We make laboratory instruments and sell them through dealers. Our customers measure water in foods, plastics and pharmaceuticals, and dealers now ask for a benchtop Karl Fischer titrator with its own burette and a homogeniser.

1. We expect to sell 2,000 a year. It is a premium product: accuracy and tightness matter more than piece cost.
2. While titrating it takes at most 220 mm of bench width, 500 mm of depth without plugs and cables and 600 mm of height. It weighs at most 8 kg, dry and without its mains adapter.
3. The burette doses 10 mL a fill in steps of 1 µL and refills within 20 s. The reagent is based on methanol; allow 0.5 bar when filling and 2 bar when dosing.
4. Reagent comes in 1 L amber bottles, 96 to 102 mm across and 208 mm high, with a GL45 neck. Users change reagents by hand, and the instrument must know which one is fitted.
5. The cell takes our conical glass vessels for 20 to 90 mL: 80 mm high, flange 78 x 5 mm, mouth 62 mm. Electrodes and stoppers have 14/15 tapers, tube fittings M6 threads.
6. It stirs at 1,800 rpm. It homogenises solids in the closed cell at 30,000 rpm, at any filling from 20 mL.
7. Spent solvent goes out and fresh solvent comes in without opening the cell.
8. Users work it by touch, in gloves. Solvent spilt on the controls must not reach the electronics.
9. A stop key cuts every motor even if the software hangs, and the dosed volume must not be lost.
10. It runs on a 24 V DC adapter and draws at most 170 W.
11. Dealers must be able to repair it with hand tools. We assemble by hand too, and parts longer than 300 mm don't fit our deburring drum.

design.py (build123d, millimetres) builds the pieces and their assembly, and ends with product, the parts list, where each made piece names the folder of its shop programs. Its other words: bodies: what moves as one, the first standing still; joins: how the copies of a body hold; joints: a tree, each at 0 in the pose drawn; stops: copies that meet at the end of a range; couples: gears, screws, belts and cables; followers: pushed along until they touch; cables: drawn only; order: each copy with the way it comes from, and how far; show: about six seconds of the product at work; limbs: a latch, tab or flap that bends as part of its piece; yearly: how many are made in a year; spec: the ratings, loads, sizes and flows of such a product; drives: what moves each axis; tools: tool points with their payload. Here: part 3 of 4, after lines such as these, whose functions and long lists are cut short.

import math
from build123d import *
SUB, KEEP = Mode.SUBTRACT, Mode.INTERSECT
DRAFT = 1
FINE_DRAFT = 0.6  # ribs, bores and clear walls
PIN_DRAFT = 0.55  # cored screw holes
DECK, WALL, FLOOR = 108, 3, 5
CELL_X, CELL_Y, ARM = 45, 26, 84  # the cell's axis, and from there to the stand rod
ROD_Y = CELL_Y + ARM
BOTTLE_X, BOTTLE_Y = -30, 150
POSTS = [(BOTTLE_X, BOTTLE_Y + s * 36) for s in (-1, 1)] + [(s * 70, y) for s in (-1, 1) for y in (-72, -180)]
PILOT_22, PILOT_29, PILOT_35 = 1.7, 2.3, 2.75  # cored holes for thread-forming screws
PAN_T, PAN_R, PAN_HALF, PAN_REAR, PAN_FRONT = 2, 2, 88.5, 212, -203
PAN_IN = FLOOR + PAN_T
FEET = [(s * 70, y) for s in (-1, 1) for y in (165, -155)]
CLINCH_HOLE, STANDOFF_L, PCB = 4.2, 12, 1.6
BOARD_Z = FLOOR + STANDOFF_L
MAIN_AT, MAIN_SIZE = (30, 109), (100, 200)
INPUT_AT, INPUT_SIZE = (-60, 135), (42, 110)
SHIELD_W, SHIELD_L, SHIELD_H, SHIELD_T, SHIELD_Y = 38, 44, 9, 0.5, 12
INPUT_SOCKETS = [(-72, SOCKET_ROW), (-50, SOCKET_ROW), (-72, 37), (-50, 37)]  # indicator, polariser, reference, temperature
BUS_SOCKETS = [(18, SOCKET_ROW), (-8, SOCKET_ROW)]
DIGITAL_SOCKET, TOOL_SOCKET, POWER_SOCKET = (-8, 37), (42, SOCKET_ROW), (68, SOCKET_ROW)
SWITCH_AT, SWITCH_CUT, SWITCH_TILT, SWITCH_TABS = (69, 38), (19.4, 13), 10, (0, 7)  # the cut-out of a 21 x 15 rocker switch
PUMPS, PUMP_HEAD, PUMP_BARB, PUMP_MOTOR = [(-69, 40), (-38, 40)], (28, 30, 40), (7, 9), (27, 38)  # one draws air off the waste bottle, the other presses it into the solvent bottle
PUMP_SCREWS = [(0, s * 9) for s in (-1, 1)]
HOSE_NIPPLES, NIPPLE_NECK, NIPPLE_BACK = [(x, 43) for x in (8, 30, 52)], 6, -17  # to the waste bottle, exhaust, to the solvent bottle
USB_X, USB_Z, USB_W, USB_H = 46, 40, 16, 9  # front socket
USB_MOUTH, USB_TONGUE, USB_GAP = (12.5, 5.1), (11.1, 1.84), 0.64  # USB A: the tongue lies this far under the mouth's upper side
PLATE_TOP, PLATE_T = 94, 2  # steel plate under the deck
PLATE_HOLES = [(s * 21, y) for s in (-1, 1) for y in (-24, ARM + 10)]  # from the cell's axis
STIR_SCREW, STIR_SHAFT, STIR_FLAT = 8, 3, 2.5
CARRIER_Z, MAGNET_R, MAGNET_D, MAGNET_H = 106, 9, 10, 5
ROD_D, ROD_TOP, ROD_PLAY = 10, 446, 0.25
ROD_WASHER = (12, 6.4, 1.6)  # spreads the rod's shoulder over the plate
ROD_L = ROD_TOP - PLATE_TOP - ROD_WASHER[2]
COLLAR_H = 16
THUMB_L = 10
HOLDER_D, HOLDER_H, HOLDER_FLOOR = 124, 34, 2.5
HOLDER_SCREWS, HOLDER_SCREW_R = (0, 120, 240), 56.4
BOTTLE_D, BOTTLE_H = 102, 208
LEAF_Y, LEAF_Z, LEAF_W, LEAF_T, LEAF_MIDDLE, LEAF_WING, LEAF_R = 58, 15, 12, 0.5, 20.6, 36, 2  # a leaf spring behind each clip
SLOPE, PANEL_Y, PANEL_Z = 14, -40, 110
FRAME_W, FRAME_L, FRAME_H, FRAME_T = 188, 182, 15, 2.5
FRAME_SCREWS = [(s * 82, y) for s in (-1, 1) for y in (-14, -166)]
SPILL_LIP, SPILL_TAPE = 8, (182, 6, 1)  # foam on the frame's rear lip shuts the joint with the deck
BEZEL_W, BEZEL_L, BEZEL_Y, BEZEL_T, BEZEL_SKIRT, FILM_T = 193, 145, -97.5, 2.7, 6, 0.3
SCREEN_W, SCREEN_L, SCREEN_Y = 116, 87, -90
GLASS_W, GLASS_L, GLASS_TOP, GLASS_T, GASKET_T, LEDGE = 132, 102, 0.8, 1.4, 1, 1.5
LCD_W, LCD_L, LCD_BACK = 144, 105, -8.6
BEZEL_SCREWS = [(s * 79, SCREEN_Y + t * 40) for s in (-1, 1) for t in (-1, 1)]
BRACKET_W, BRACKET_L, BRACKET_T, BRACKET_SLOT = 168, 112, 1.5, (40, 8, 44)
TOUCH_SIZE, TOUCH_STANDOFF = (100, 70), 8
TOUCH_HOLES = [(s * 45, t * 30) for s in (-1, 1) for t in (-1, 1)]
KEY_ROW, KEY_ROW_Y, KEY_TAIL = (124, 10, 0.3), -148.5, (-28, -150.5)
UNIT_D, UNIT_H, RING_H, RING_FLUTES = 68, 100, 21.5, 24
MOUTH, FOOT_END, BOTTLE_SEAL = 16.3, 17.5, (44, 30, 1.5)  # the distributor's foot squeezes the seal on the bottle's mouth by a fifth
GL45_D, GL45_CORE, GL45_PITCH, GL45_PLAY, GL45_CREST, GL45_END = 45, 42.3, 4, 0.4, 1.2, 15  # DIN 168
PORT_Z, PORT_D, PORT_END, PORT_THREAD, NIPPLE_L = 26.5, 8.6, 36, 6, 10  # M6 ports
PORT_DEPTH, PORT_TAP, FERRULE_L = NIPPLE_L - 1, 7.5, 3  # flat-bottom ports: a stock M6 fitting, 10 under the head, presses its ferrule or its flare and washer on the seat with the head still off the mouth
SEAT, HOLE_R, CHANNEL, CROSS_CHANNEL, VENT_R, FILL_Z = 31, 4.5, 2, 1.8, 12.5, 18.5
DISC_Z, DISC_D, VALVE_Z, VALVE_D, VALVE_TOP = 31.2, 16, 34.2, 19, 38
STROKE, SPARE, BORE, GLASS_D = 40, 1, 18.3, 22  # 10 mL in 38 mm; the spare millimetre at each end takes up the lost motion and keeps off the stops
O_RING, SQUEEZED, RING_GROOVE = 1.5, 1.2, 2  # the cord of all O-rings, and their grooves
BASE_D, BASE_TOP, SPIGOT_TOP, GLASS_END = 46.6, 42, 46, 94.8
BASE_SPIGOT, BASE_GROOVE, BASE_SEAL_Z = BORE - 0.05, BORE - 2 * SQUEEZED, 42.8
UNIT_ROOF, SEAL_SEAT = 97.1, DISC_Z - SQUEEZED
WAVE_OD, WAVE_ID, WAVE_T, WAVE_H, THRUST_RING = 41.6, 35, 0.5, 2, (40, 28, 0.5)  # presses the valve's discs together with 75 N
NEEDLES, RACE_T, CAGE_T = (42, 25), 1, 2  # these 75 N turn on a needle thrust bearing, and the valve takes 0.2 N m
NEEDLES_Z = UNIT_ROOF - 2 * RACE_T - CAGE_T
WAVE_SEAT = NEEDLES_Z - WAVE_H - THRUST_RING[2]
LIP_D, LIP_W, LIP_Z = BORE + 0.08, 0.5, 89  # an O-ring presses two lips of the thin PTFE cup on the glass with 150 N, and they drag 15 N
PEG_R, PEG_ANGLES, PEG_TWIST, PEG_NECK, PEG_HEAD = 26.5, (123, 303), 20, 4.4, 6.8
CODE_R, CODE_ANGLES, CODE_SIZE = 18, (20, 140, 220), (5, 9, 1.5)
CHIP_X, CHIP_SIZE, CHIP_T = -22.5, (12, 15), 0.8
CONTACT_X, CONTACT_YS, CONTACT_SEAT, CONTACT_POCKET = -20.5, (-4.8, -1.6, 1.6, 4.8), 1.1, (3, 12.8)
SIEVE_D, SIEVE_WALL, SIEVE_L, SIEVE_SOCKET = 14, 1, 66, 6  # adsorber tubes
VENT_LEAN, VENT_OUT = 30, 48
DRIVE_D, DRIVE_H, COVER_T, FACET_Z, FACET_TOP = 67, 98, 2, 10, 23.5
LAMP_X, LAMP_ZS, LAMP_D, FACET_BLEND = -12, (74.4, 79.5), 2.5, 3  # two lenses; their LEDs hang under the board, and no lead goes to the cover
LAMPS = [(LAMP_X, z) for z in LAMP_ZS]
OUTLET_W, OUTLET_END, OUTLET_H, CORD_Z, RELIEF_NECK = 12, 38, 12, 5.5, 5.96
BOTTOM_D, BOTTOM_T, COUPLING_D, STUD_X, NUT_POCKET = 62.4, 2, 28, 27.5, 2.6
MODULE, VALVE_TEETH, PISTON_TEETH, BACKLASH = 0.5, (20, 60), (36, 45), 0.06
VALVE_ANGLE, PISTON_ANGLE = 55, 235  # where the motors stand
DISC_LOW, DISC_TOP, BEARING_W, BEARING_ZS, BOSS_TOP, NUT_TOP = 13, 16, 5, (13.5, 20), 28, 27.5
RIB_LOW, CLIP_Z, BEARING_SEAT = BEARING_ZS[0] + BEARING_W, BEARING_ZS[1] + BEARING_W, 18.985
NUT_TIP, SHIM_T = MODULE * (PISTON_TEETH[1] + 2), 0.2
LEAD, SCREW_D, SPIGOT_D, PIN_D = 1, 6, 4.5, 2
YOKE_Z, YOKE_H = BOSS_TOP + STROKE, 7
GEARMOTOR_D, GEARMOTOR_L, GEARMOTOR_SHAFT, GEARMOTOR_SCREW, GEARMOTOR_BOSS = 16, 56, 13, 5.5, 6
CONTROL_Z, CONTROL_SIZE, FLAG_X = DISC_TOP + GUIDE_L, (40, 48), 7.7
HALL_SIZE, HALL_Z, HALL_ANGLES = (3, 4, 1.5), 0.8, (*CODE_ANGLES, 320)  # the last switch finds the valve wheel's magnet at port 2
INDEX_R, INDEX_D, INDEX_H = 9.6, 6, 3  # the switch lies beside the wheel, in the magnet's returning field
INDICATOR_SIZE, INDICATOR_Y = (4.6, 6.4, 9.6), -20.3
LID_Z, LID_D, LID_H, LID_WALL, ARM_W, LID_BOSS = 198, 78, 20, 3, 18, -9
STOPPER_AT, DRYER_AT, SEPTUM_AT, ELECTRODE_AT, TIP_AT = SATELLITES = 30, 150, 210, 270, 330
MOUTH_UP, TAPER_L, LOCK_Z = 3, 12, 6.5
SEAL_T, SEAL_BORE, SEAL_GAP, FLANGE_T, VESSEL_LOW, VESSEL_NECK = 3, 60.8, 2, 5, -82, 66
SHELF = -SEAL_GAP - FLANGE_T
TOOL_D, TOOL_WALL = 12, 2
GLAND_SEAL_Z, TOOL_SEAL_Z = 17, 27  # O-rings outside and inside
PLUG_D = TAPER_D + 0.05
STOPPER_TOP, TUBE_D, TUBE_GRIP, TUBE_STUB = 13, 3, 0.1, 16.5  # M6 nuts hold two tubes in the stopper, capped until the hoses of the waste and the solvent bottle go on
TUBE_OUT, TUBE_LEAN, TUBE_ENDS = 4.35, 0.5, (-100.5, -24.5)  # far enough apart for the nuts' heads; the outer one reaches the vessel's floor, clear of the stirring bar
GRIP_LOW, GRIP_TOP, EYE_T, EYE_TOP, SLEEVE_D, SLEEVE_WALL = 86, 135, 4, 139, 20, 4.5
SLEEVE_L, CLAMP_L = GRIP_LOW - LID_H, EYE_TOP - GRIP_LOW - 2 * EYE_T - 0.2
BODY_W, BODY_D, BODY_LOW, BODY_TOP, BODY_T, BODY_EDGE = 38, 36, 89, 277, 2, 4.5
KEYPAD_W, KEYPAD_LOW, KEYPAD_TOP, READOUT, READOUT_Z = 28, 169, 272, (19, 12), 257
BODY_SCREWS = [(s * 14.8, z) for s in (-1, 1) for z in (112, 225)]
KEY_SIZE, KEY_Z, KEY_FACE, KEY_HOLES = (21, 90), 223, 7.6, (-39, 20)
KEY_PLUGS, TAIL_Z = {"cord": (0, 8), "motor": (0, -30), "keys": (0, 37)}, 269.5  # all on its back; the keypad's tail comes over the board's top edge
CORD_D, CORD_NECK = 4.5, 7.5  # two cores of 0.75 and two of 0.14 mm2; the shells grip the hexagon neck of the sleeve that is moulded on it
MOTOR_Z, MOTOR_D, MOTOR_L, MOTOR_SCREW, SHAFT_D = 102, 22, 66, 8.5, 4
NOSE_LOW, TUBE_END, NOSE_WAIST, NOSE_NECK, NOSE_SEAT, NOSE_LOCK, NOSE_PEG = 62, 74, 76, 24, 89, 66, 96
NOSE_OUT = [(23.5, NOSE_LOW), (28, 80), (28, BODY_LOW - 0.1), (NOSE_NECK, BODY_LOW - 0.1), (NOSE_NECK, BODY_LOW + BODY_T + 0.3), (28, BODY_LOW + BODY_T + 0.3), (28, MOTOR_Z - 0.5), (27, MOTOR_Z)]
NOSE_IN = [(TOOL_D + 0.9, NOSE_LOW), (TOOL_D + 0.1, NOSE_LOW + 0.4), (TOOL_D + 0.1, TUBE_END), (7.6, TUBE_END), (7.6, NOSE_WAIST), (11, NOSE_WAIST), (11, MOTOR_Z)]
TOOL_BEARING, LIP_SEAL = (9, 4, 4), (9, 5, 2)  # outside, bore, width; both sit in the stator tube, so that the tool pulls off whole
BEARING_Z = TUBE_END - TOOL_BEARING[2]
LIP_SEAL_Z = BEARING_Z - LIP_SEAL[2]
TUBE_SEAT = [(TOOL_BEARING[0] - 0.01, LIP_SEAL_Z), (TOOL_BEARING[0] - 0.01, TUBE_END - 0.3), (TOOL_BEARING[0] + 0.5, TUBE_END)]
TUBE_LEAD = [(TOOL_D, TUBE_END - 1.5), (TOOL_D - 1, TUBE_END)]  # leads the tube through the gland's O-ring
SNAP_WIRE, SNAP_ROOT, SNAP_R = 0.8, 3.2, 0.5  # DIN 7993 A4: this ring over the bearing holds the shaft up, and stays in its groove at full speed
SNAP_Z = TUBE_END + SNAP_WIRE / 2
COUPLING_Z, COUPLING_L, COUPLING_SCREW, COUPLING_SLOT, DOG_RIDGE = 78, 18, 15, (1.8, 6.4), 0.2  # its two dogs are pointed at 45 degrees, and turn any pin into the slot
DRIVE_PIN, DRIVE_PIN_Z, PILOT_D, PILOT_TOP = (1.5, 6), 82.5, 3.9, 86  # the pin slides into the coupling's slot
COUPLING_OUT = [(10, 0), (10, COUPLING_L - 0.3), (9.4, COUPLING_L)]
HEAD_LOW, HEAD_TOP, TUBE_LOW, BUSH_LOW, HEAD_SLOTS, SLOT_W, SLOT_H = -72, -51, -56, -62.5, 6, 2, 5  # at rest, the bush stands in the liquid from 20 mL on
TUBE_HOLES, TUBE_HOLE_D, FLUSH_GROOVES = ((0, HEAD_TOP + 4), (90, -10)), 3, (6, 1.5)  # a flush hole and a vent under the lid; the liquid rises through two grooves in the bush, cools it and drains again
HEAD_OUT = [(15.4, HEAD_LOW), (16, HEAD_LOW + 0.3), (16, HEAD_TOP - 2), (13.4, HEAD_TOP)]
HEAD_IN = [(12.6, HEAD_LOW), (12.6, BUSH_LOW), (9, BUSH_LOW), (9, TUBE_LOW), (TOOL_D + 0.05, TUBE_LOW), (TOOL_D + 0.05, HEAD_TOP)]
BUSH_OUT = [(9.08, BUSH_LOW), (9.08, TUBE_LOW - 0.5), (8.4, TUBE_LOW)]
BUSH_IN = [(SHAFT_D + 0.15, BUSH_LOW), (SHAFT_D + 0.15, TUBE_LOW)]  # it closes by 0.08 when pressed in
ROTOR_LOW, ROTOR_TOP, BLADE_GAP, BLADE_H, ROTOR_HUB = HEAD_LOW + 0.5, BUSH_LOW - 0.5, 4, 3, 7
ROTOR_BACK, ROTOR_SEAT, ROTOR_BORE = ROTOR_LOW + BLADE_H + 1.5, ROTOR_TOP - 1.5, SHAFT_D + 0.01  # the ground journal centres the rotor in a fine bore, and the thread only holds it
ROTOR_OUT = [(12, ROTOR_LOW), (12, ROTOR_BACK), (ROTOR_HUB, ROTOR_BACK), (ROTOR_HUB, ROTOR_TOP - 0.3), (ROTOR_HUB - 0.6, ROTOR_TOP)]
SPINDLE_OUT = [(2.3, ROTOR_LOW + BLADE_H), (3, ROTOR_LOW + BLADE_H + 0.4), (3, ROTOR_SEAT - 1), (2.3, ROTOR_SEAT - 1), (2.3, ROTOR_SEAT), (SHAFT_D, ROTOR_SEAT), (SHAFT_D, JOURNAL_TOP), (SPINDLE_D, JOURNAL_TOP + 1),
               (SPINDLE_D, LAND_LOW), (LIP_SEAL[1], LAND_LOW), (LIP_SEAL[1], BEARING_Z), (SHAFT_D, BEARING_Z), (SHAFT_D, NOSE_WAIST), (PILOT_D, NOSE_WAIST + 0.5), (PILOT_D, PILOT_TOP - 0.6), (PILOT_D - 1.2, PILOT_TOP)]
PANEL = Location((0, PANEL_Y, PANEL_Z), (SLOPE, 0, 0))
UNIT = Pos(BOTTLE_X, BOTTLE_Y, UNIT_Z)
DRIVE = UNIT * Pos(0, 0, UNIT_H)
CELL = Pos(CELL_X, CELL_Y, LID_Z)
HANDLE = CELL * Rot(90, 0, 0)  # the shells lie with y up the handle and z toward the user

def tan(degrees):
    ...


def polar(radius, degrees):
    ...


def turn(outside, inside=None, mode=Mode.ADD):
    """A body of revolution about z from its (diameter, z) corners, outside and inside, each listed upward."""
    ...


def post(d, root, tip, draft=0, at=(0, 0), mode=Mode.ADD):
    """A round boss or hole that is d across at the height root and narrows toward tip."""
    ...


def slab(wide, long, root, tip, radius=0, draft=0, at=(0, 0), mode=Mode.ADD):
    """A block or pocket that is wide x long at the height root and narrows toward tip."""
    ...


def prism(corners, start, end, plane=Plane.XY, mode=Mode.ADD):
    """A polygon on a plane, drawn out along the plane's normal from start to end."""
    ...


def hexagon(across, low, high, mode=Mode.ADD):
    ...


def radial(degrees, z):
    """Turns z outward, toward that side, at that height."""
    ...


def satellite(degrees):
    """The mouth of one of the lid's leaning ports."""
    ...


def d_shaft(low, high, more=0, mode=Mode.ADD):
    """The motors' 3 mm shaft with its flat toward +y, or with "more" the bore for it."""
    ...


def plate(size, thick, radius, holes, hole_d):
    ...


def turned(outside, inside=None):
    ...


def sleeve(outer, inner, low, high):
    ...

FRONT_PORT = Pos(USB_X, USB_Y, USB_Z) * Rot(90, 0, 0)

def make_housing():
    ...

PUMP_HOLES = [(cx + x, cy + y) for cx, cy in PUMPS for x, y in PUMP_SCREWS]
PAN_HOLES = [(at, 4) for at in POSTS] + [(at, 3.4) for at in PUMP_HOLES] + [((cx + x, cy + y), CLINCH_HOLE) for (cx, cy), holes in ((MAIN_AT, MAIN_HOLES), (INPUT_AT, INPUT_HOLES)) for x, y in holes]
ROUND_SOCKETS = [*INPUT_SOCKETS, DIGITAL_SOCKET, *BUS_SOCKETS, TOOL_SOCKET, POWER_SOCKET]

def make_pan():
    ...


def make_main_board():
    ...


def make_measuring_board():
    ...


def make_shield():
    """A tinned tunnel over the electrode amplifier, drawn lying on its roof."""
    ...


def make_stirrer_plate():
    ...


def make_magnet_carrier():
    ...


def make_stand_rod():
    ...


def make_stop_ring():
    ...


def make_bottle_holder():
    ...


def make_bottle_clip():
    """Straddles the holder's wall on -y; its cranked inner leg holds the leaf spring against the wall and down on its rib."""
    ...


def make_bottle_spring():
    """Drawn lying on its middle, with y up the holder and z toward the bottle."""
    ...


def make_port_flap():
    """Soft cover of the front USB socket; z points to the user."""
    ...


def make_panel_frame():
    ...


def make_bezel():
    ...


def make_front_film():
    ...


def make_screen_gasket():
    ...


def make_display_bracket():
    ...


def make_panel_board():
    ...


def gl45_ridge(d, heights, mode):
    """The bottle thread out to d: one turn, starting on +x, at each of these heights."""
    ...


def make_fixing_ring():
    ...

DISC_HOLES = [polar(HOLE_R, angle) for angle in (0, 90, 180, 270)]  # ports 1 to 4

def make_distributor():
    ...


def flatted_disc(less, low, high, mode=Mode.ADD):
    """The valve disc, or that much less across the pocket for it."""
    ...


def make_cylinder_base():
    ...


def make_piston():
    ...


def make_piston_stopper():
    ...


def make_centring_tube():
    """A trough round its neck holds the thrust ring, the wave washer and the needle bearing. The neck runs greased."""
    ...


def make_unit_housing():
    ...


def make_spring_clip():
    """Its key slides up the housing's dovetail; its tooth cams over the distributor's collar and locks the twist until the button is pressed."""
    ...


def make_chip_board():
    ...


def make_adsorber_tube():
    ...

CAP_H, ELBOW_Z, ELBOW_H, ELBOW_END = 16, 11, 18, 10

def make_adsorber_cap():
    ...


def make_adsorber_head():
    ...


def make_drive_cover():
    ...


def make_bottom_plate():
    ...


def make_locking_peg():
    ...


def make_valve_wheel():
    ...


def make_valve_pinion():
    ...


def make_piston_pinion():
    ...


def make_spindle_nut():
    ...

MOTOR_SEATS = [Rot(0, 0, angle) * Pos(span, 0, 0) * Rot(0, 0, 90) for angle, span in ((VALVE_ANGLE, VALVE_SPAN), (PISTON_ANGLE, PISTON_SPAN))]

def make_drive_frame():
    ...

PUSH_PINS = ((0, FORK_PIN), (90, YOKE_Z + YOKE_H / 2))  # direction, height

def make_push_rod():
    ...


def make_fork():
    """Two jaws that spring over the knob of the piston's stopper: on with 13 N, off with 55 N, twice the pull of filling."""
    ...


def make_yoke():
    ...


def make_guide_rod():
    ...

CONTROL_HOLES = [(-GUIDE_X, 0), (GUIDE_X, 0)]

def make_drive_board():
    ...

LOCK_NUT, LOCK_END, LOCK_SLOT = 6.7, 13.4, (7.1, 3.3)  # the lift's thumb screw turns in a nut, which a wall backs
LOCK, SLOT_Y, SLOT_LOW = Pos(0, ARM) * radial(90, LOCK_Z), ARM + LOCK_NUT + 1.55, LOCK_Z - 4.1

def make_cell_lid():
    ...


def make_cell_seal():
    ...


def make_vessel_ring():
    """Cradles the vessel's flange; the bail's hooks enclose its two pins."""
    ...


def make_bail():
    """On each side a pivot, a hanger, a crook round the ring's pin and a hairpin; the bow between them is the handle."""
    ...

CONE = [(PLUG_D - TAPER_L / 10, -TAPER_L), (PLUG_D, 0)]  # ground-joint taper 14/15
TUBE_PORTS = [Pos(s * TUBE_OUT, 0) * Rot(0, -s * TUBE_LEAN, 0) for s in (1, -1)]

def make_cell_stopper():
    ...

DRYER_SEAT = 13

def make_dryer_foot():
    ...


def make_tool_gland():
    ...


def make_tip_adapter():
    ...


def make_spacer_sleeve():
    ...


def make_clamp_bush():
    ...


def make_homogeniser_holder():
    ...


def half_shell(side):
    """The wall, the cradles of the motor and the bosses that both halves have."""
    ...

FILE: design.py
def keypad_outline(more=0):
    with BuildSketch() as outline:
        with Locations((0, (KEYPAD_LOW + KEYPAD_TOP) / 2)):
            Rectangle(KEYPAD_W + 2 * more, KEYPAD_TOP - KEYPAD_LOW + 2 * more)
        fillet(outline.vertices().group_by(Axis.Y)[0], KEYPAD_W / 2 - 1)
        fillet(outline.vertices().group_by(Axis.Y)[-1], 1.5)
    return outline.sketch


KEYPAD_SEAT = BODY_D / 2 - 0.4


def make_front_shell():
    inside = BODY_W / 2 - BODY_T
    with BuildPart() as shell:
        add(half_shell(1))
        extrude(Pos(0, 0, KEYPAD_SEAT) * keypad_outline(0.1), 1, mode=SUB)
        slab(READOUT[0] + 0.4, READOUT[1] + 0.4, 15, 19, at=(0, READOUT_Z), mode=SUB)
        slab(10, 2, 15, 19, at=(0, TAIL_Z), mode=SUB)  # for the keypad's tail
        for y in KEY_HOLES:
            post(4.8, KEY_FACE, BODY_D / 2 - 1, -DRAFT, (0, KEY_Z + y))
            post(PILOT_22, KEY_FACE, BODY_D / 2 - BODY_T, at=(0, KEY_Z + y), mode=SUB)
        for at in BODY_SCREWS:
            post(PILOT_22, 0, 12, PIN_DRAFT, at, SUB)
        for x, y in [(s * (inside - 0.7), y) for s in (-1, 1) for y in (140, 195, 255)]:  # tongues that locate the rear half
            slab(1.2, 20, 0.5, -1.5, at=(x, y))
            slab(1.8, 20, 0, BODY_D / 2 - BODY_T, draft=-0.5, at=(x + math.copysign(0.3, x), y))
    return shell.part


def make_rear_shell():
    with BuildPart() as shell:
        add(half_shell(-1))
        post(3.25, 1 - BODY_D / 2, -11, FINE_DRAFT, (0, NOSE_PEG))  # keeps the nose from turning
        for at in BODY_SCREWS:
            post(4.5, -2.5, -BODY_D / 2, -FINE_DRAFT, at, SUB)
            post(2.5, -3, 0, at=at, mode=SUB)
    return shell.part


def make_keypad_board():
    return plate(KEY_SIZE, PCB, 1, [(0, y) for y in KEY_HOLES], 2.4)


def make_nose():
    with BuildPart() as nose:
        turn(NOSE_OUT, NOSE_IN)
        for s in (-1, 1):
            post(2.2, NOSE_LOW, MOTOR_Z, at=(s * MOTOR_SCREW, 0), mode=SUB)
            post(4, NOSE_LOW, NOSE_SEAT, at=(s * MOTOR_SCREW, 0), mode=SUB)
        with Locations(radial(90, NOSE_LOCK)):
            post(4, 0, 15, mode=SUB)
        with Locations(radial(90, NOSE_PEG)):
            post(3.3, 0, 15, mode=SUB)
    return nose.part


def make_coupling():
    with BuildPart() as coupling:
        turn(COUPLING_OUT)
        post(SHAFT_D + 0.02, 0, COUPLING_L, mode=SUB)
        with Locations(radial(0, COUPLING_SCREW)):
            post(3, -5, 5, mode=SUB)
        slab(12, COUPLING_SLOT[0], 0, COUPLING_SLOT[1], mode=SUB)
        for s in (-1, 1):
            prism([(s * DOG_RIDGE / 2, 0), (s * (6 + DOG_RIDGE / 2), 6), (s * (6 + DOG_RIDGE / 2), 0)], -6, 6, Plane.XZ, SUB)
    return coupling.part


def make_stator_tube():
    with BuildPart() as tube:
        turn([(TOOL_D, TUBE_LOW), *TUBE_LEAD], [(TOOL_D - 2 * TOOL_WALL, z) for z in (TUBE_LOW, TUBE_END)])
        turn(TUBE_SEAT, mode=SUB)
        with Locations(*[radial(*at) for at in TUBE_HOLES]):
            post(TUBE_HOLE_D, -TOOL_D, TOOL_D, mode=SUB)
    return tube.part


def make_stator_head():
    with BuildPart() as head:
        turn(HEAD_OUT, HEAD_IN)
        with PolarLocations(7, HEAD_SLOTS):
            slab(4, SLOT_W, HEAD_LOW, HEAD_LOW + SLOT_H, mode=SUB)
    return head.part


def make_tool_bush():
    with BuildPart() as bush:
        turn(BUSH_OUT, BUSH_IN)
        with BuildSketch(Plane.XY.offset(BUSH_LOW)):
            SlotOverall(*FLUSH_GROOVES)
        extrude(amount=TUBE_LOW - BUSH_LOW, mode=SUB)
    return bush.part


def make_rotor_shaft():
    with BuildPart() as shaft:
        turn(SPINDLE_OUT)
        with Locations((0, 0, SNAP_Z)):
            Torus(SNAP_ROOT / 2 + SNAP_R, SNAP_R, mode=SUB)
        with Locations(radial(0, DRIVE_PIN_Z)):
            post(DRIVE_PIN[0], -3, 3, mode=SUB)
    return shaft.part


def make_rotor():
    with BuildPart() as rotor:
        turn(ROTOR_OUT)
        post(3, ROTOR_LOW, ROTOR_SEAT, mode=SUB)
        post(ROTOR_BORE, ROTOR_SEAT, ROTOR_TOP, mode=SUB)
        with PolarLocations(0, 2, angular_range=180):
            slab(14, BLADE_GAP, ROTOR_LOW, ROTOR_LOW + BLADE_H, mode=SUB)
    return rotor.part


# ---------------------------------------------------------------- bought parts
def pan_screw(d, length, head, high, point=False):
    """Pan head with a cross recess; with a point it forms its own thread."""
    tip = [(0.2 * d, -length), (d, 0.8 * d - length)] if point else [(0.76 * d, -length), (d, 0.12 * d - length)]
    with BuildPart() as screw:
        turn([*tip, (d, 0), (head, 0), (head, 0.5 * high), (0.62 * head, high)])
        with PolarLocations(0, 2, angular_range=180):
            slab(0.5 * head, 0.12 * head, 0.45 * high, high, mode=SUB)
    return screw.part


def socket_screw(d, length, head=0):
    """A cap screw, or without a head a set screw."""
    with BuildPart() as screw:
        turn([(0.76 * d, -length), (d, 0.12 * d - length), (d, 0), *([(head, 0), (head, d)] if head else [])])
        hexagon(0.75 * d, 0.45 * d, d, SUB) if head else hexagon(d / 2, -0.39 * length, 0, SUB)
    return screw.part

def hex_nut(d, across, high):
    with BuildPart() as nut:
        turn([(across, 0), (1.16 * across, 0.06 * across), (1.16 * across, high - 0.06 * across), (across, high)], [(d, 0), (d, high)])
        hexagon(across, 0, high, KEEP)
    return nut.part


def dowel(d, length):
    return turned([(0.8 * d, 0), (d, 0.1 * d), (d, length - 0.1 * d), (0.8 * d, length)])


def block(wide, long, high):
    with BuildPart() as piece:
        slab(wide, long, 0, high)
    return piece.part


def make_thumb_screw():
    with BuildPart() as screw:
        turn([(3.2, -THUMB_L), (4, 0.4 - THUMB_L), (4, 0), (15.2, 0), (16, 0.4), (16, 3.1), (15.2, 3.5)])
        with Locations((0, 0, 1.75)), PolarLocations(8, 46):
            Box(0.6, 0.6, 3.5, rotation=(0, 0, 45), mode=SUB)
    return screw.part


def make_o_ring(bore=2):
    with BuildPart() as ring:
        Torus((bore + O_RING) / 2, O_RING / 2)
    return ring.part


def make_wave_washer():
    """Three waves, at its working height."""
    wave = (WAVE_H - WAVE_T) / 2
    rims = [Edge.make_spline([(*polar(d / 2, angle), wave + wave * math.cos(math.radians(3 * angle))) for angle in range(0, 360, 10)], periodic=True) for d in (WAVE_ID, WAVE_OD)]
    with BuildPart() as washer:
        extrude(Face.make_surface_from_curves(*rims), WAVE_T, dir=(0, 0, 1))
    return washer.part


def make_needle_cage():
    """The lower race, and on it the cage with its needles as one ring."""
    wide, bore = NEEDLES
    return turned([(wide, 0), (wide, RACE_T), (wide - 3, RACE_T), (wide - 3, RACE_T + CAGE_T)], [(bore, 0), (bore, RACE_T + CAGE_T)])


def make_shaft_circlip():
    """DIN 471, 10 x 1, on the floor of its groove."""
    inner, lug, back, hole, wide, gap = 4.8, 3.3, 1.8, 1.5, 3, 2.4
    across = (gap + wide) / 2
    with BuildPart() as ring:
        with BuildSketch() as flat:
            with Locations((0, 0.2 * back)):
                Circle(inner + 0.8 * back)
            with Locations((-across, -0.6 * inner), (across, -0.6 * inner)):
                Rectangle(wide, inner + lug, align=(Align.CENTER, Align.MAX))
            Circle(inner + lug, mode=KEEP)
            Circle(inner, mode=SUB)
            Rectangle(gap, inner + 2 * lug, align=(Align.CENTER, Align.MAX), mode=SUB)
            fillet(flat.vertices(), 0.15 * back)
            down = math.sqrt((inner + lug - hole) ** 2 - across**2)
            with Locations((-across, -down), (across, -down)):
                Circle(hole / 2, mode=SUB)
        extrude(amount=1)
    return ring.part


def make_snap_ring():
    with BuildPart() as ring:
        Torus((SNAP_ROOT + SNAP_WIRE) / 2, SNAP_WIRE / 2)
        slab(SHAFT_D, 1, -1, 1, at=(SHAFT_D / 2, 0), mode=SUB)
    return ring.part


def make_lip_seal():
    """Its lip faces the cell; only its case meets the bearing."""
    wide, bore, high = LIP_SEAL
    return turned([(wide, 0), (wide, high)], [(bore, 0), (bore, 0.5), (wide - 2, high - 0.5), (wide - 2, high)])


def panel_socket(pins, mouth):
    """A round socket on an M12 x 1 neck; the plug enters from +z."""
    with BuildPart() as socket:
        turn([(9, -16), (9, -12), (12, -12), (12, 0), (14.5, 0), (14.5, 1.5), (13.5, 2)])
        post(mouth, -7, 2, mode=SUB)
        for k in range(pins):
            post(0.9, -10, -7, at=polar(2.6 * (pins > 1), 360 * k / pins), mode=SUB)
    return socket.part


def cable_plug(nose):
    return turned([(nose, -7), (nose, 2), (12.5, 2), (12.5, 20), (8, 25), (6, 34)])


def make_usb_socket():
    with BuildPart() as socket:
        slab(USB_W - 0.2, USB_H - 0.2, -18, 0)
        prism([(s * x, z) for s in (-1, 1) for x, z in ((USB_W / 2 + 0.6, -WALL - 0.3), (USB_W / 2 - 0.2, -WALL - 4))[::s]], -2, 2, Plane.XZ)
        slab(USB_W + 3, USB_H + 3, 0, 1, 1)
        slab(*USB_MOUTH, -8, 1, mode=SUB)
        slab(*USB_TONGUE, -8, 0.5, at=(0, (USB_MOUTH[1] - USB_TONGUE[1]) / 2 - USB_GAP))
    return socket.part


def make_power_switch():
    wide, high = (side - 0.4 for side in SWITCH_CUT)
    with BuildPart() as switch:
        slab(21, 15, 0, 2, 1)
        slab(wide, high, 0, -12.5)
        prism([(s * x, z) for s in (-1, 1) for x, z in ((wide / 2 + 0.7, -PAN_T - 0.1), (wide / 2, -8))[::s]], -3, 3, Plane.XZ)
        slab(17, 11.2, -4.6, 2, mode=SUB)
        with Locations(radial(90, 1)):
            post(1.3, -6.1, 6.1, mode=SUB)
        for x in SWITCH_TABS:
            slab(0.8, 4.8, -12.5, -20, at=(x, 0))
    return switch.part


def make_rocker():
    """Drawn level, about its pivots."""
    half = 8.3
    with BuildPart() as rocker:
        with Locations(radial(90, 0)):
            post(2 * half, -5.5, 5.5)
        prism([(0, 1.3), (half, 1.3 + half * tan(SWITCH_TILT)), (half, -2), (-half, -2), (-half, 1.3 + half * tan(SWITCH_TILT))], -5.5, 5.5, Plane.XZ, KEEP)
        with Locations(radial(90, 0)):
            post(1.2, -6, 6)
    return rocker.part


def make_air_pump():
    """It stands on its head's foot; the motor points to -y, and the inlet is the barb on -x."""
    (wide, long, high), (barb_x, barb_l), (d, length) = PUMP_HEAD, PUMP_BARB, PUMP_MOTOR
    with BuildPart() as pump:
        slab(wide, long, 0, high, 2)
        with Locations(radial(270, d / 2 + 1.5)):
            post(d, long / 2, long / 2 + length)
        for s in (-1, 1):
            post(4, high, high + barb_l, at=(s * barb_x, 0))
        for at in PUMP_SCREWS:
            post(3, 0, 6, at=at, mode=SUB)
    return pump.part


def make_hose_nipple():
    """A barb for a 4 mm hose on either side of the panel."""
    with BuildPart() as piece:
        turn([(3.6, NIPPLE_BACK), (4.6, NIPPLE_BACK + 4), (4, NIPPLE_BACK + 4), (4, -7), (NIPPLE_NECK, -7), (NIPPLE_NECK, 0), (4, 0), (4, 8.5), (4.6, 8.5), (3.6, 12.5)])
        hexagon(8, 0, 2.5)
        post(2.5, NIPPLE_BACK, 12.5, mode=SUB)
    return piece.part


def make_display():
    with BuildPart() as display:
        slab(LCD_W, LCD_L, LCD_BACK, GLASS_TOP - GLASS_T)
    return display.part


def can_motor(d, length, boss, boss_high, shaft, screws, thread, depth):
    """The fixed part of a round motor: its face at z = 0, its body below."""
    with BuildPart() as motor:
        turn([(d - 1.5, -length), (d - 1.5, 5 - length), (d, 5 - length), (d, -0.4), (d - 0.8, 0), (boss, 0), (boss, boss_high)])
        post(shaft + 0.04, -4, boss_high, mode=SUB)
        for s in (-1, 1):
            post(thread, -depth, 0, at=(s * screws, 0), mode=SUB)
    return motor.part


def motor_shaft(length):
    with BuildPart() as shaft:
        post(STIR_SHAFT, -3.9, 3)
        d_shaft(3, length)
    return shaft.part


def make_stir_bar():
    with BuildPart() as bar:
        Cylinder(3, 24, rotation=(0, 90, 0))
        fillet(bar.edges().filter_by(GeomType.CIRCLE), 2.5)
    return bar.part


def make_bottle():
    """1 L, with a GL45 neck."""
    r, top = BOTTLE_D / 2, BOTTLE_H
    with BuildPart() as bottle:
        with BuildSketch(Plane.XZ):
            with BuildLine():
                Polyline((0, 4), (0, 0), (r - 6, 0))
                RadiusArc((r - 6, 0), (r, 6), -6)
                Line((r, 6), (r, 134))
                Spline((r, 134), (44, 156), (30, 170), (21.5, 184), tangents=((0, 1), (0, 1)))
                Polyline((21.5, 184), (21.5, top - 19), (GL45_CORE / 2, top - 18), (GL45_CORE / 2, top - 1), (20.5, top), (15, top), (15, 186))
                Spline((15, 186), (27, 168), (41, 154), (r - 3, 134), tangents=((0, -1), (0, -1)))
                Polyline((r - 3, 134), (r - 3, 8), (r - 7, 4), (0, 4))
            make_face()
        revolve(axis=Axis.Z)
        gl45_ridge(GL45_D, [top - MOUTH - 0.1 + k * GL45_PITCH for k in (1, 2)], Mode.ADD)
    return bottle.part


def make_distributor_disc():
    with BuildPart() as disc:
        post(DISC_D, DISC_Z, VALVE_Z)
        for at in DISC_HOLES:
            post(CHANNEL, DISC_Z, VALVE_Z, at=at, mode=SUB)
        with Locations(Rot(0, 0, 45)):
            slab(2.2, 2, DISC_Z, VALVE_Z, at=(DISC_D / 2, 0), mode=SUB)
    return disc.part


def make_valve_disc():
    """One hole, which slants from the middle of the top to the circle of the ports."""
    with BuildPart() as disc:
        flatted_disc(0, VALVE_Z, VALVE_TOP)
        for z, at in ((VALVE_Z, DISC_HOLES[1]), (VALVE_TOP, (0, 0))):
            with BuildSketch(Plane.XY.offset(z)), Locations(at):
                Circle(CHANNEL / 2)
        loft(mode=SUB)
    return disc.part


NIPPLE_IN = PORT_DEPTH - FERRULE_L
NIPPLE_SHANK = [(4.8, -PORT_DEPTH), (4.8, -NIPPLE_IN), (6, -NIPPLE_IN), (6, NIPPLE_L - PORT_DEPTH), (8, NIPPLE_L - PORT_DEPTH)]


def nipple(length=0, bore=CHANNEL):
    """A knurled M6 nut with its ferrule, in a port whose mouth is at z = 0, and that much of its tube."""
    with BuildPart() as piece:
        turn([*NIPPLE_SHANK, (8, 8), (7, 9)])
        with PolarLocations(4.2, 12):
            post(1, 1.5, 9, mode=SUB)
        if length:
            post(3, 9, length)
        post(bore, -PORT_DEPTH, max(length, 9), mode=SUB)
    return piece.part


def make_port_plug():
    return turned([*NIPPLE_SHANK, (8, 3.4), (7, 4)])


VENT_GAP = VENT_OUT - PORT_END - ELBOW_END


def make_vent_nipple():
    with BuildPart() as piece:
        post(6, -NIPPLE_IN, VENT_GAP + NIPPLE_L)
        hexagon(8, 0, VENT_GAP)
        post(2.5, -NIPPLE_IN, VENT_GAP + NIPPLE_L, mode=SUB)
    return piece.part


def make_burette_tip():
    with BuildPart() as tip:
        turn([(2, -88), (3, -84), (3, 10 - NIPPLE_L), (6, 10 - NIPPLE_L), (6, 10), (8, 10), (8, 18), (7, 19)], [(1, -88), (CHANNEL, -84), (CHANNEL, 19)])
    return tip.part


def make_tube_cap():
    """z = 0 is the tube's end."""
    return turned([(TUBE_D + 1.6, -6), (TUBE_D + 1.6, 0.4), (TUBE_D, 1.2)], [(TUBE_D - TUBE_GRIP, -6), (TUBE_D - TUBE_GRIP, 0), (0, 0), (0, 1.2)])


ELECTRODE_TOP = 66


def make_electrode():
    with BuildPart() as electrode:
        turn([(6, -83), (7, -81), (7, -34), (12, -26), (12, -TAPER_L), *CONE, (PLUG_D, 4), (12, 6), (12, 12)])
        for s in (-1, 1):
            post(0.8, -89, -83, at=(0, s * 1.6))
    return electrode.part


def make_electrode_head():
    return turned([(12, 12), (14, 13), (14, 44), (12, 46), (12, 58), (6, ELECTRODE_TOP)])


def make_septum():
    return turned([*CONE, (PLUG_D, 3), (18, 3), (18, 7), (17, 7.5)], [(9.6, -TAPER_L), (9.6, 4), (0, 4), (0, 7), (8, 7), (8, 7.5)])


def make_vessel():
    r, top = VESSEL_NECK / 2, -SEAL_GAP
    with BuildPart() as vessel:
        with BuildSketch(Plane.XZ) as wall:
            Polygon((0, VESSEL_LOW), (18.5, VESSEL_LOW), (r, -20), (r, SHELF), (LID_D / 2, SHELF), (LID_D / 2, top), (r - 2, top), (r - 2, -19.8), (16.9, VESSEL_LOW + 2), (0, VESSEL_LOW + 2), align=None)
            fillet([v for v in wall.vertices() if v.X > 1 and v.Y < -10], 3.5)
        revolve(axis=Axis.Z)
    return vessel.part


def make_keypad():
    with BuildPart() as keypad:
        extrude(keypad_outline(), 0.5)
        slab(READOUT[0] + 0.4, READOUT[1] + 0.4, 0, 1, at=(0, READOUT_Z), mode=SUB)
        for k in range(3):
            slab(16, 10, 0.5, 0.9, 3, 20, (0, KEYPAD_LOW + 20 + 22 * k))
    return keypad.part


def make_light_barrier():
    with BuildPart() as barrier:
        slab(4, 9, -6.4, 0)
        slab(4, 3, -6.4, -1.6, mode=SUB)
    return barrier.part


def make_status_lamp():
    return turned([(LAMP_D - 0.1, 0), (LAMP_D - 0.1, 2.6), (1.6, 3)])


def make_lamp_block():
    """Hangs under the board at z = 0; its two LEDs face -y."""
    wide, long, high = INDICATOR_SIZE
    with BuildPart() as indicator:
        slab(wide, long, 0, -high)
        with Locations(*[radial(270, z - CONTROL_Z) for z in LAMP_ZS]):
            turn([(3, long / 2), (3, long / 2 + 1.6), (1.4, long / 2 + 2.4)])
    return indicator.part


def make_strain_relief():
    """Moulded on the drive's cable; z = 0 is the outlet's outer face."""
    return turned([(6.8, -3.4), (6.8, -2.2), (RELIEF_NECK, -2.2), (RELIEF_NECK, 0.1), (9, 0.1), (8.4, 10), (6, 22)], [(4, -3.4), (4, 22)])


def make_cord_sleeve():
    """Moulded on the cord; its flange takes a pull and its neck a twist. z = 0 is the handle's top."""
    with BuildPart() as anchor:
        post(11, -4, -BODY_T - 0.1)
        hexagon(CORD_NECK, -BODY_T - 0.1, 0)
        turn([(10, 0), (CORD_D + 1.6, 7)])
        post(CORD_D, -4, 7, mode=SUB)
    return anchor.part


# ---------------------------------------------------------------- places that the assembly and the product share
FLIP = Rot(180, 0, 0)
STIRRER = Pos(CELL_X, CELL_Y, PLATE_TOP - PLATE_T)
STAND = Pos(CELL_X, ROD_Y, 0)
BOTTLE = Pos(BOTTLE_X, BOTTLE_Y, DECK)
SCREEN = PANEL * Pos(0, SCREEN_Y, 0)
TOUCH = SCREEN * Pos(0, 0, LCD_BACK - TOUCH_STANDOFF) * FLIP
KEYS = HANDLE * Pos(0, KEY_Z, KEY_FACE - PCB)
VENT = UNIT * radial(270, PORT_Z)
ADSORBER = UNIT * Pos(0, -VENT_OUT, PORT_Z) * Rot(0, VENT_LEAN, 0) * Rot(0, 0, 90) * Pos(0, 0, -ELBOW_Z)
DRYER = CELL * satellite(DRYER_AT)
CELL_TUBES = [CELL * satellite(STOPPER_AT) * port for port in TUBE_PORTS]
VALVE_MOTOR, PISTON_MOTOR = (DRIVE * seat * Pos(0, 0, DISC_TOP) * FLIP for seat in MOTOR_SEATS)
BOARD_POSTS = [(x, y) for (x, y), d in PAN_HOLES if d == CLINCH_HOLE]
STOP_RING = STAND * Pos(0, 0, LID_Z + LID_BOSS - COLLAR_H) * Rot(0, 0, 235)
CLAMP = CELL * Pos(0, ARM, GRIP_LOW + EYE_T + 0.1) * Rot(0, 0, 60)
THUMB = Pos(0, 0, ROD_D / 2 + THUMB_L)


def rear(at):
    return Pos(at[0], PAN_REAR, at[1]) * Rot(-90, 0, 0)


def lamp(x, z):
    radius = DRIVE_D / 2 - z * tan(DRAFT)
    return DRIVE * Pos(x, 2.6 - math.sqrt(radius**2 - x**2), 0) * radial(270, z)


if __name__ == "__main__":
    screw_29, screw_29_long, screw_35 = pan_screw(2.9, 9.5, 5.5, 2.4, True), pan_screw(2.9, 13, 5.5, 2.4, True), pan_screw(3.5, 13, 6.6, 2.9, True)
    screw_22, screw_22_short = pan_screw(2.2, 9.5, 4.2, 1.8, True), pan_screw(2.2, 6.5, 4.2, 1.8, True)
    screw_m3, screw_m25, screw_m2 = pan_screw(3, 6, 5.6, 2.4), pan_screw(2.5, 5, 5, 2.1), pan_screw(2, 6, 4, 1.6)
    screw_guide, screw_nose, set_m3 = pan_screw(2.5, 6, 5, 2.1), socket_screw(2, 16, 3.8), socket_screw(3, 3)
    foot, standoff, short_standoff = turned([(16.8, -FLOOR), (20, 0)]), sleeve(CLINCH_HOLE, 3, 0, STANDOFF_L), sleeve(CLINCH_HOLE, 3, 0, TOUCH_STANDOFF)
    input_socket, bus_socket, socket_nut = panel_socket(1, 8), panel_socket(8, 9), hex_nut(12, 14, 3)
    air_pump, hose_nipple, nipple_nut, tube_cap = make_air_pump(), make_hose_nipple(), hex_nut(NIPPLE_NECK, 8, 2), make_tube_cap()
    tube_nut = nipple(bore=TUBE_D - TUBE_GRIP)
    magnet, code_magnet, thumb_screw, o_ring = turned([(MAGNET_D, 0), (MAGNET_D, MAGNET_H)]), block(*CODE_SIZE), make_thumb_screw(), make_o_ring()
    clip, leaf, tube, cap = make_bottle_clip(), make_bottle_spring(), make_adsorber_tube(), make_adsorber_cap()
    sieve = turned([(SIEVE_D - 2 * SIEVE_WALL - 0.4, z) for z in (0, SIEVE_L)])
    peg, guide, status_lamp, hall_switch = make_locking_peg(), make_guide_rod(), make_status_lamp(), block(*HALL_SIZE)
    nut_m25, stud = hex_nut(2.5, 5, 2), turned([(1.9, -25), (2.5, -24.7), (2.5, 0)])
    pin = dowel(PIN_D, 8)
    contact = turned([(0.6, 0), (1.2, 0.3), (1.2, 0.6), (2.7, 0.6), (2.7, CONTACT_SEAT), (2, CONTACT_SEAT), (2, 6), (1, 6), (1, 8)])
    inner_ring, outer_ring = sleeve(12.9, 10, 0, BEARING_W), sleeve(19, 13, 0, BEARING_W)
    gearmotor = can_motor(GEARMOTOR_D, GEARMOTOR_L, GEARMOTOR_BOSS - 0.04, 1.5, STIR_SHAFT, GEARMOTOR_SCREW, 2, 4)
    gearmotor_shaft = motor_shaft(GEARMOTOR_SHAFT)

    assembly = Compound(children=[
        Location() * make_housing(),  # Housing-1
        Location() * make_pan(),  # Pan-1
        *[Pos(*at, FLOOR) * foot for at in FEET],  # Foot
        *[Pos(*at, FLOOR) * FLIP * screw_35 for at in POSTS],  # Pan screw
        *[Pos(*at, FLOOR) * standoff for at in BOARD_POSTS],  # Pan standoff
        Pos(*MAIN_AT, BOARD_Z) * make_main_board(),  # Main board-1
        Pos(*INPUT_AT, BOARD_Z) * make_measuring_board(),  # Measuring board-1
        Pos(INPUT_AT[0], INPUT_AT[1] + SHIELD_Y, BOARD_Z + PCB + SHIELD_H) * FLIP * make_shield(),  # Shield-1
        *[Pos(*at, BOARD_Z + PCB) * screw_m3 for at in BOARD_POSTS],  # Board screw
        *[rear(at) * input_socket for at in INPUT_SOCKETS],  # Electrode socket
        rear(DIGITAL_SOCKET) * panel_socket(4, 9),  # Digital socket-1
        *[rear(at) * bus_socket for at in BUS_SOCKETS],  # Bus socket
        rear(TOOL_SOCKET) * panel_socket(4, 8.3),  # Homogeniser socket-1
        rear(POWER_SOCKET) * panel_socket(1, 6.3),  # Power socket-1
        *[rear(at) * Pos(0, 0, -PAN_T - 3) * socket_nut for at in ROUND_SOCKETS],  # Socket nut
        rear(SWITCH_AT) * make_power_switch(),  # Power switch-1
        rear(SWITCH_AT) * Pos(0, 0, 1) * Rot(0, SWITCH_TILT, 0) * make_rocker(),  # Power rocker-1
        *[Pos(*at, PAN_IN) * air_pump for at in PUMPS],  # Air pump
        *[Pos(*at, FLOOR) * FLIP * screw_m3 for at in PUMP_HOLES],  # Pump screw
        *[rear(at) * hose_nipple for at in HOSE_NIPPLES],  # Hose nipple
        *[rear(at) * Pos(0, 0, -PAN_T - 2) * nipple_nut for at in HOSE_NIPPLES],  # Nipple nut
        rear(BUS_SOCKETS[0]) * cable_plug(9.04),  # Bus plug-1
        rear(TOOL_SOCKET) * cable_plug(8.34),  # Homogeniser plug-1
        rear(INPUT_SOCKETS[1]) * cable_plug(8.04),  # Electrode plug-1
        FRONT_PORT * make_usb_socket(),  # USB socket-1
        FRONT_PORT * Pos(0, 0, 0.1) * make_port_flap(),  # Port flap-1
        STIRRER * make_stirrer_plate(),  # Stirrer plate-1
        *[STIRRER * Pos(*at) * FLIP * screw_35 for at in PLATE_HOLES],  # Plate screw
        STIRRER * Pos(0, ARM) * FLIP * turned([(8.7, -0.9), (8.7, 0), (11, 0), (11, 4)], [(6, -0.9), (6, 4)]),  # Rod nut-1
        STIRRER * can_motor(28, 40, 10, 2, STIR_SHAFT, STIR_SCREW, 2.5, 4),  # Stirrer motor-1
        STIRRER * motor_shaft(12),  # Stirrer shaft-1
        *[STIRRER * Pos(s * STIR_SCREW, 0, PLATE_T) * screw_m25 for s in (-1, 1)],  # Stirrer screw
        Pos(CELL_X, CELL_Y, CARRIER_Z) * make_magnet_carrier(),  # Magnet carrier-1
        *[Pos(CELL_X + s * MAGNET_R, CELL_Y, CARRIER_Z) * magnet for s in (-1, 1)],  # Stirrer magnet
        BOTTLE * make_bottle_holder(),  # Bottle holder-1
        *[BOTTLE * Pos(*polar(HOLDER_SCREW_R, angle), -WALL) * FLIP * screw_29 for angle in HOLDER_SCREWS],  # Holder screw
        *[BOTTLE * Rot(0, 0, angle) * clip for angle in (0, 180)],  # Bottle clip
        *[BOTTLE * Rot(0, 0, angle) * Pos(0, LEAF_Y, LEAF_Z) * Rot(90, 0, 0) * leaf for angle in (180, 0)],  # Bottle spring
        STAND * Pos(0, 0, PLATE_TOP) * sleeve(*ROD_WASHER[:2], 0, ROD_WASHER[2]),  # Rod washer-1
        STAND * Pos(0, 0, ROD_TOP - ROD_L) * make_stand_rod(),  # Stand rod-1
        STOP_RING * make_stop_ring(),  # Stop ring-1
        STOP_RING * radial(0, COLLAR_H / 2) * THUMB * thumb_screw,  # Thumb screw-1

        PANEL * make_panel_frame(),  # Panel frame-1
        *[PANEL * Pos(*at, -FRAME_H - WALL) * FLIP * screw_29 for at in FRAME_SCREWS],  # Frame screw
        Pos(0, PANEL_Y, DECK - SPILL_TAPE[1] / 2) * Rot(-90, 0, 0) * block(*SPILL_TAPE),  # Spill seal-1
        PANEL * make_bezel(),  # Bezel-1
        PANEL * Pos(0, KEY_ROW_Y, BEZEL_T - KEY_ROW[2]) * block(*KEY_ROW),  # Key strip-1
        SCREEN * Pos(0, 0, BEZEL_T) * make_front_film(),  # Front film-1
        SCREEN * Pos(0, 0, LEDGE - GASKET_T) * make_screen_gasket(),  # Screen gasket-1
        SCREEN * Pos(0, 0, GLASS_TOP - GLASS_T) * block(GLASS_W, GLASS_L, GLASS_T),  # Touch glass-1
        SCREEN * make_display(),  # Display-1
        SCREEN * Pos(0, 0, LCD_BACK - BRACKET_T) * make_display_bracket(),  # Display bracket-1
        *[PANEL * Pos(*at, LCD_BACK - BRACKET_T) * FLIP * screw_29 for at in BEZEL_SCREWS],  # Bracket screw
        *[SCREEN * Pos(*at, LCD_BACK) * FLIP * short_standoff for at in TOUCH_HOLES],  # Bracket standoff
        TOUCH * make_panel_board(),  # Panel board-1
        *[TOUCH * Pos(*at, PCB) * screw_m3 for at in TOUCH_HOLES],  # Panel board screw

        BOTTLE * Pos(0, 0, HOLDER_FLOOR) * make_bottle(),  # Bottle-1
        UNIT * make_fixing_ring(),  # Fixing ring-1
        UNIT * sleeve(*BOTTLE_SEAL[:2], MOUTH, MOUTH + BOTTLE_SEAL[2]),  # Bottle seal-1
        UNIT * make_distributor(),  # Distributor-1
        *[UNIT * Pos(*at, (SEAL_SEAT + DISC_Z) / 2) * o_ring for at in DISC_HOLES],  # Disc seal
        UNIT * make_distributor_disc(),  # Distributor disc-1
        UNIT * make_valve_disc(),  # Valve disc-1
        UNIT * make_cylinder_base(),  # Cylinder base-1
        UNIT * sleeve(GLASS_D, BORE, BASE_TOP, GLASS_END),  # Cylinder-1
        UNIT * Pos(0, 0, BASE_SEAL_Z + RING_GROOVE / 2) * make_o_ring(15.5),  # Cylinder seal-1
        UNIT * make_piston(),  # Piston-1
        UNIT * Pos(0, 0, LIP_Z + RING_GROOVE / 2) * make_o_ring(13.5),  # Piston ring-1
        UNIT * make_piston_stopper(),  # Piston stopper-1
        UNIT * make_centring_tube(),  # Centring tube-1
        UNIT * Pos(0, 0, WAVE_SEAT) * sleeve(*THRUST_RING[:2], 0, THRUST_RING[2]),  # Thrust ring-1
        UNIT * Pos(0, 0, NEEDLES_Z - WAVE_H) * make_wave_washer(),  # Wave washer-1
        UNIT * Pos(0, 0, NEEDLES_Z) * make_needle_cage(),  # Thrust needles-1
        UNIT * sleeve(*NEEDLES, UNIT_ROOF - RACE_T, UNIT_ROOF),  # Thrust race-1
        UNIT * make_unit_housing(),  # Unit housing-1
        UNIT * make_spring_clip(),  # Spring clip-1
        UNIT * Pos(CHIP_X, 0, UNIT_H) * FLIP * make_chip_board(),  # Chip board-1
        *[UNIT * Rot(0, 0, angle) * Pos(CODE_R, 0, UNIT_H - CODE_SIZE[2]) * code_magnet for angle in CODE_ANGLES],  # Coding magnet
        UNIT * Pos(*DISC_HOLES[1], FILL_Z) * FLIP * nipple(BOTTLE_H - MOUTH + FILL_Z - 8),  # Filling tube-1
        UNIT * radial(0, PORT_Z) * Pos(0, 0, PORT_END) * nipple(),  # Dosing nipple-1
        UNIT * radial(180, PORT_Z) * Pos(0, 0, PORT_END) * make_port_plug(),  # Port plug-1
        VENT * Pos(0, 0, PORT_END) * make_vent_nipple(),  # Vent nipple-1
        ADSORBER * make_adsorber_head(),  # Adsorber head-1
        ADSORBER * Pos(0, 0, SIEVE_SOCKET - SIEVE_L) * tube,  # Adsorber tube-1
        ADSORBER * Pos(0, 0, SIEVE_SOCKET - SIEVE_L) * sieve,  # Molecular sieve-1
        ADSORBER * Pos(0, 0, 2 * SIEVE_SOCKET - SIEVE_L) * FLIP * cap,  # Adsorber cap-1

        DRIVE * make_drive_cover(),  # Drive cover-1
        *[lamp(*at) * status_lamp for at in LAMPS],  # Status lamp
        DRIVE * make_bottom_plate(),  # Bottom plate-1
        *[DRIVE * Pos(s * STUD_X, 0, 0.3) * FLIP * stud for s in (-1, 1)],  # Cover stud
        *[DRIVE * Pos(s * STUD_X, 0, NUT_POCKET - 2) * nut_m25 for s in (-1, 1)],  # Cover nut
        *[DRIVE * Pos(*polar(PEG_R, angle)) * peg for angle in PEG_ANGLES],  # Locking peg
        *[DRIVE * Pos(*polar(PEG_R, angle), DISC_TOP) * screw_29_long for angle in PEG_ANGLES],  # Peg screw
        *[DRIVE * Pos(CONTACT_X, y) * contact for y in CONTACT_YS],  # Spring contact
        DRIVE * radial(90, CORD_Z) * Pos(0, 0, OUTLET_END) * make_strain_relief(),  # Strain relief-1
        DRIVE * make_drive_frame(),  # Drive frame-1
        *[DRIVE * Pos(*polar(CODE_R, angle), HALL_Z) * Rot(0, 0, angle) * hall_switch for angle in HALL_ANGLES],  # Hall switch
        DRIVE * make_valve_wheel(),  # Valve wheel-1
        DRIVE * Pos(*polar(INDEX_R, HALL_ANGLES[-1]), 2.4) * turned([(INDEX_D, 0), (INDEX_D, INDEX_H)]),  # Index magnet-1
        VALVE_MOTOR * gearmotor,  # Valve motor-1
        VALVE_MOTOR * Rot(0, 0, 180 - 180 / VALVE_TEETH[0]) * gearmotor_shaft,  # Valve motor shaft-1
        DRIVE * MOTOR_SEATS[0] * Rot(0, 0, 180 / VALVE_TEETH[0]) * make_valve_pinion(),  # Valve pinion-1
        PISTON_MOTOR * gearmotor,  # Piston motor-1
        PISTON_MOTOR * Rot(0, 0, 180 - 180 / PISTON_TEETH[0]) * gearmotor_shaft,  # Piston motor shaft-1
        DRIVE * MOTOR_SEATS[1] * Rot(0, 0, 180 / PISTON_TEETH[0]) * make_piston_pinion(),  # Piston pinion-1
        *[motor * Pos(s * GEARMOTOR_SCREW, 0, DISC_TOP - DISC_LOW) * screw_m2 for motor in (VALVE_MOTOR, PISTON_MOTOR) for s in (-1, 1)],  # Motor screw
        DRIVE * Rot(0, 0, PISTON_ANGLE) * make_spindle_nut(),  # Spindle nut-1
        *[DRIVE * Pos(0, 0, z) * inner_ring for z in BEARING_ZS],  # Nut bearing inner
        *[DRIVE * Pos(0, 0, z) * outer_ring for z in BEARING_ZS],  # Nut bearing outer
        DRIVE * Pos(0, 0, CLIP_Z) * sleeve(12.8, 10.05, 0, SHIM_T),  # Bearing shim-1
        DRIVE * Pos(0, 0, CLIP_Z + SHIM_T) * make_shaft_circlip(),  # Shaft circlip-1
        DRIVE * make_push_rod(),  # Push rod-1
        DRIVE * make_fork(),  # Fork-1
        DRIVE * Pos(0, 0, YOKE_Z) * make_yoke(),  # Yoke-1
        *[DRIVE * radial(*at) * Pos(0, 0, -4) * pin for at in PUSH_PINS],  # Cross pin

        *[DRIVE * Pos(*at, DISC_TOP) * guide for at in CONTROL_HOLES],  # Guide rod
        *[DRIVE * Pos(*at, DISC_LOW) * FLIP * screw_guide for at in CONTROL_HOLES],  # Guide screw
        DRIVE * Pos(0, 0, CONTROL_Z) * make_drive_board(),  # Drive board-1
        *[DRIVE * Pos(*at, CONTROL_Z + PCB) * screw_guide for at in CONTROL_HOLES],  # Drive board screw
        DRIVE * Pos(FLAG_X, 0, CONTROL_Z) * make_light_barrier(),  # Light barrier-1
        DRIVE * Pos(LAMP_X, INDICATOR_Y, CONTROL_Z) * make_lamp_block(),  # Lamp block-1

        CELL * make_cell_lid(),  # Cell lid-1
        CELL * LOCK * Pos(0, 0, LOCK_NUT) * hex_nut(4, 7, 3.2),  # Lid nut-1
        CELL * LOCK * THUMB * thumb_screw,  # Thumb screw-2
        CELL * Pos(0, 0, -SEAL_T) * make_cell_seal(),  # Cell seal-1
        CELL * make_vessel(),  # Vessel-1
        CELL * Pos(0, 0, VESSEL_LOW + 5) * make_stir_bar(),  # Stir bar-1
        CELL * make_vessel_ring(),  # Vessel ring-1
        CELL * make_bail(),  # Bail-1
        CELL * satellite(STOPPER_AT) * make_cell_stopper(),  # Cell stopper-1
        CELL_TUBES[0] * sleeve(TUBE_D, CHANNEL, TUBE_ENDS[0], STOPPER_TOP + TUBE_STUB),  # Aspiration tube-1
        CELL_TUBES[1] * sleeve(TUBE_D, CHANNEL, TUBE_ENDS[1], STOPPER_TOP + TUBE_STUB),  # Solvent tube-1
        *[place * Pos(0, 0, STOPPER_TOP + TUBE_STUB) * tube_cap for place in CELL_TUBES],  # Tube cap
        *[place * Pos(0, 0, STOPPER_TOP) * tube_nut for place in CELL_TUBES],  # Tube nut
        CELL * satellite(SEPTUM_AT) * make_septum(),  # Septum-1
        CELL * satellite(TIP_AT) * make_tip_adapter(),  # Tip adapter-1
        CELL * satellite(TIP_AT) * make_burette_tip(),  # Burette tip-1
        CELL * satellite(ELECTRODE_AT) * make_electrode(),  # Electrode-1
        CELL * satellite(ELECTRODE_AT) * make_electrode_head(),  # Electrode head-1
        DRYER * make_dryer_foot(),  # Dryer foot-1
        DRYER * Pos(0, 0, DRYER_SEAT) * tube,  # Adsorber tube-2
        DRYER * Pos(0, 0, DRYER_SEAT) * sieve,  # Molecular sieve-2
        DRYER * Pos(0, 0, DRYER_SEAT + SIEVE_L - SIEVE_SOCKET) * cap,  # Adsorber cap-2
        CELL * make_tool_gland(),  # Tool gland-1
        CELL * Pos(0, 0, GLAND_SEAL_Z + RING_GROOVE / 2) * make_o_ring(14),  # Gland seal-1
        CELL * Pos(0, 0, TOOL_SEAL_Z + RING_GROOVE / 2) * make_o_ring(TOOL_D),  # Tool seal-1
        CELL * Pos(0, ARM, LID_H) * make_spacer_sleeve(),  # Spacer sleeve-1
        CELL * make_homogeniser_holder(),  # Homogeniser holder-1
        CLAMP * make_clamp_bush(),  # Clamp bush-1
        CLAMP * radial(0, CLAMP_L / 2) * THUMB * thumb_screw,  # Thumb screw-3

        HANDLE * make_front_shell(),  # Front shell-1
        HANDLE * make_rear_shell(),  # Rear shell-1
        *[HANDLE * Pos(*at, -2.5) * FLIP * screw_22 for at in BODY_SCREWS],  # Shell screw
        HANDLE * Pos(0, 0, KEYPAD_SEAT) * make_keypad(),  # Keypad-1
        KEYS * make_keypad_board(),  # Keypad board-1
        HANDLE * Pos(0, READOUT_Z, KEY_FACE) * block(*READOUT, BODY_D / 2 - KEY_FACE),  # Speed readout-1
        *[KEYS * Pos(0, y) * FLIP * screw_22_short for y in KEY_HOLES],  # Keypad board screw
        CELL * Pos(0, 0, BODY_TOP) * make_cord_sleeve(),  # Cord sleeve-1
        CELL * Pos(0, 0, MOTOR_Z) * FLIP * can_motor(MOTOR_D, MOTOR_L, 10.96, 1.5, SHAFT_D, MOTOR_SCREW, 2, 4),  # Homogeniser motor-1
        CELL * Pos(0, 0, MOTOR_Z) * FLIP * turned([(SHAFT_D, -3.9), (SHAFT_D, 11.7), (SHAFT_D - 0.6, 12)]),  # Homogeniser motor shaft-1
        CELL * make_nose(),  # Nose-1
        *[CELL * Pos(s * MOTOR_SCREW, 0, NOSE_SEAT) * FLIP * screw_nose for s in (-1, 1)],  # Nose screw
        CELL * Pos(0, 0, BEARING_Z) * sleeve(5.6, SHAFT_D, 0, TOOL_BEARING[2]),  # Tool bearing inner-1
        CELL * Pos(0, 0, BEARING_Z) * sleeve(TOOL_BEARING[0], 5.7, 0, TOOL_BEARING[2]),  # Tool bearing outer-1
        CELL * Pos(0, 0, SNAP_Z) * make_snap_ring(),  # Snap ring-1
        CELL * Pos(0, 0, LIP_SEAL_Z) * make_lip_seal(),  # Shaft seal-1
        CELL * Pos(0, 0, COUPLING_Z) * make_coupling(),  # Coupling-1
        *[CELL * radial(angle, COUPLING_Z + COUPLING_SCREW) * Pos(0, 0, SHAFT_D / 2 + 3) * set_m3 for angle in (0, 180)],  # Coupling screw
        CELL * radial(0, DRIVE_PIN_Z) * Pos(0, 0, -DRIVE_PIN[1] / 2) * dowel(DRIVE_PIN[0] + 0.04, DRIVE_PIN[1]),  # Drive pin-1
        CELL * make_rotor_shaft(),  # Rotor shaft-1
        CELL * make_rotor(),  # Rotor-1
        CELL * make_stator_tube(),  # Stator tube-1
        CELL * make_stator_head(),  # Stator head-1
        CELL * make_tool_bush(),  # Tool bush-1
        CELL * radial(90, NOSE_LOCK) * Pos(0, 0, TOOL_D / 2 + 6) * socket_screw(4, 6),  # Tool screw-1
    ])


# ---------------------------------------------------------------- product
def spot(place, x=0, y=0, z=0):
    return [round(v, 2) for v in (place * Pos(x, y, z)).position]


def way(place, x=0, y=0, z=1):
    return [round(v, 4) for v in (place * Pos(x, y, z)).position - place.position]


def copies(name, count, first=1):
    return [f"{name}-{k}" for k in range(first, first + count)]


def one(*names):
    return [f"{name}-1" for name in names]
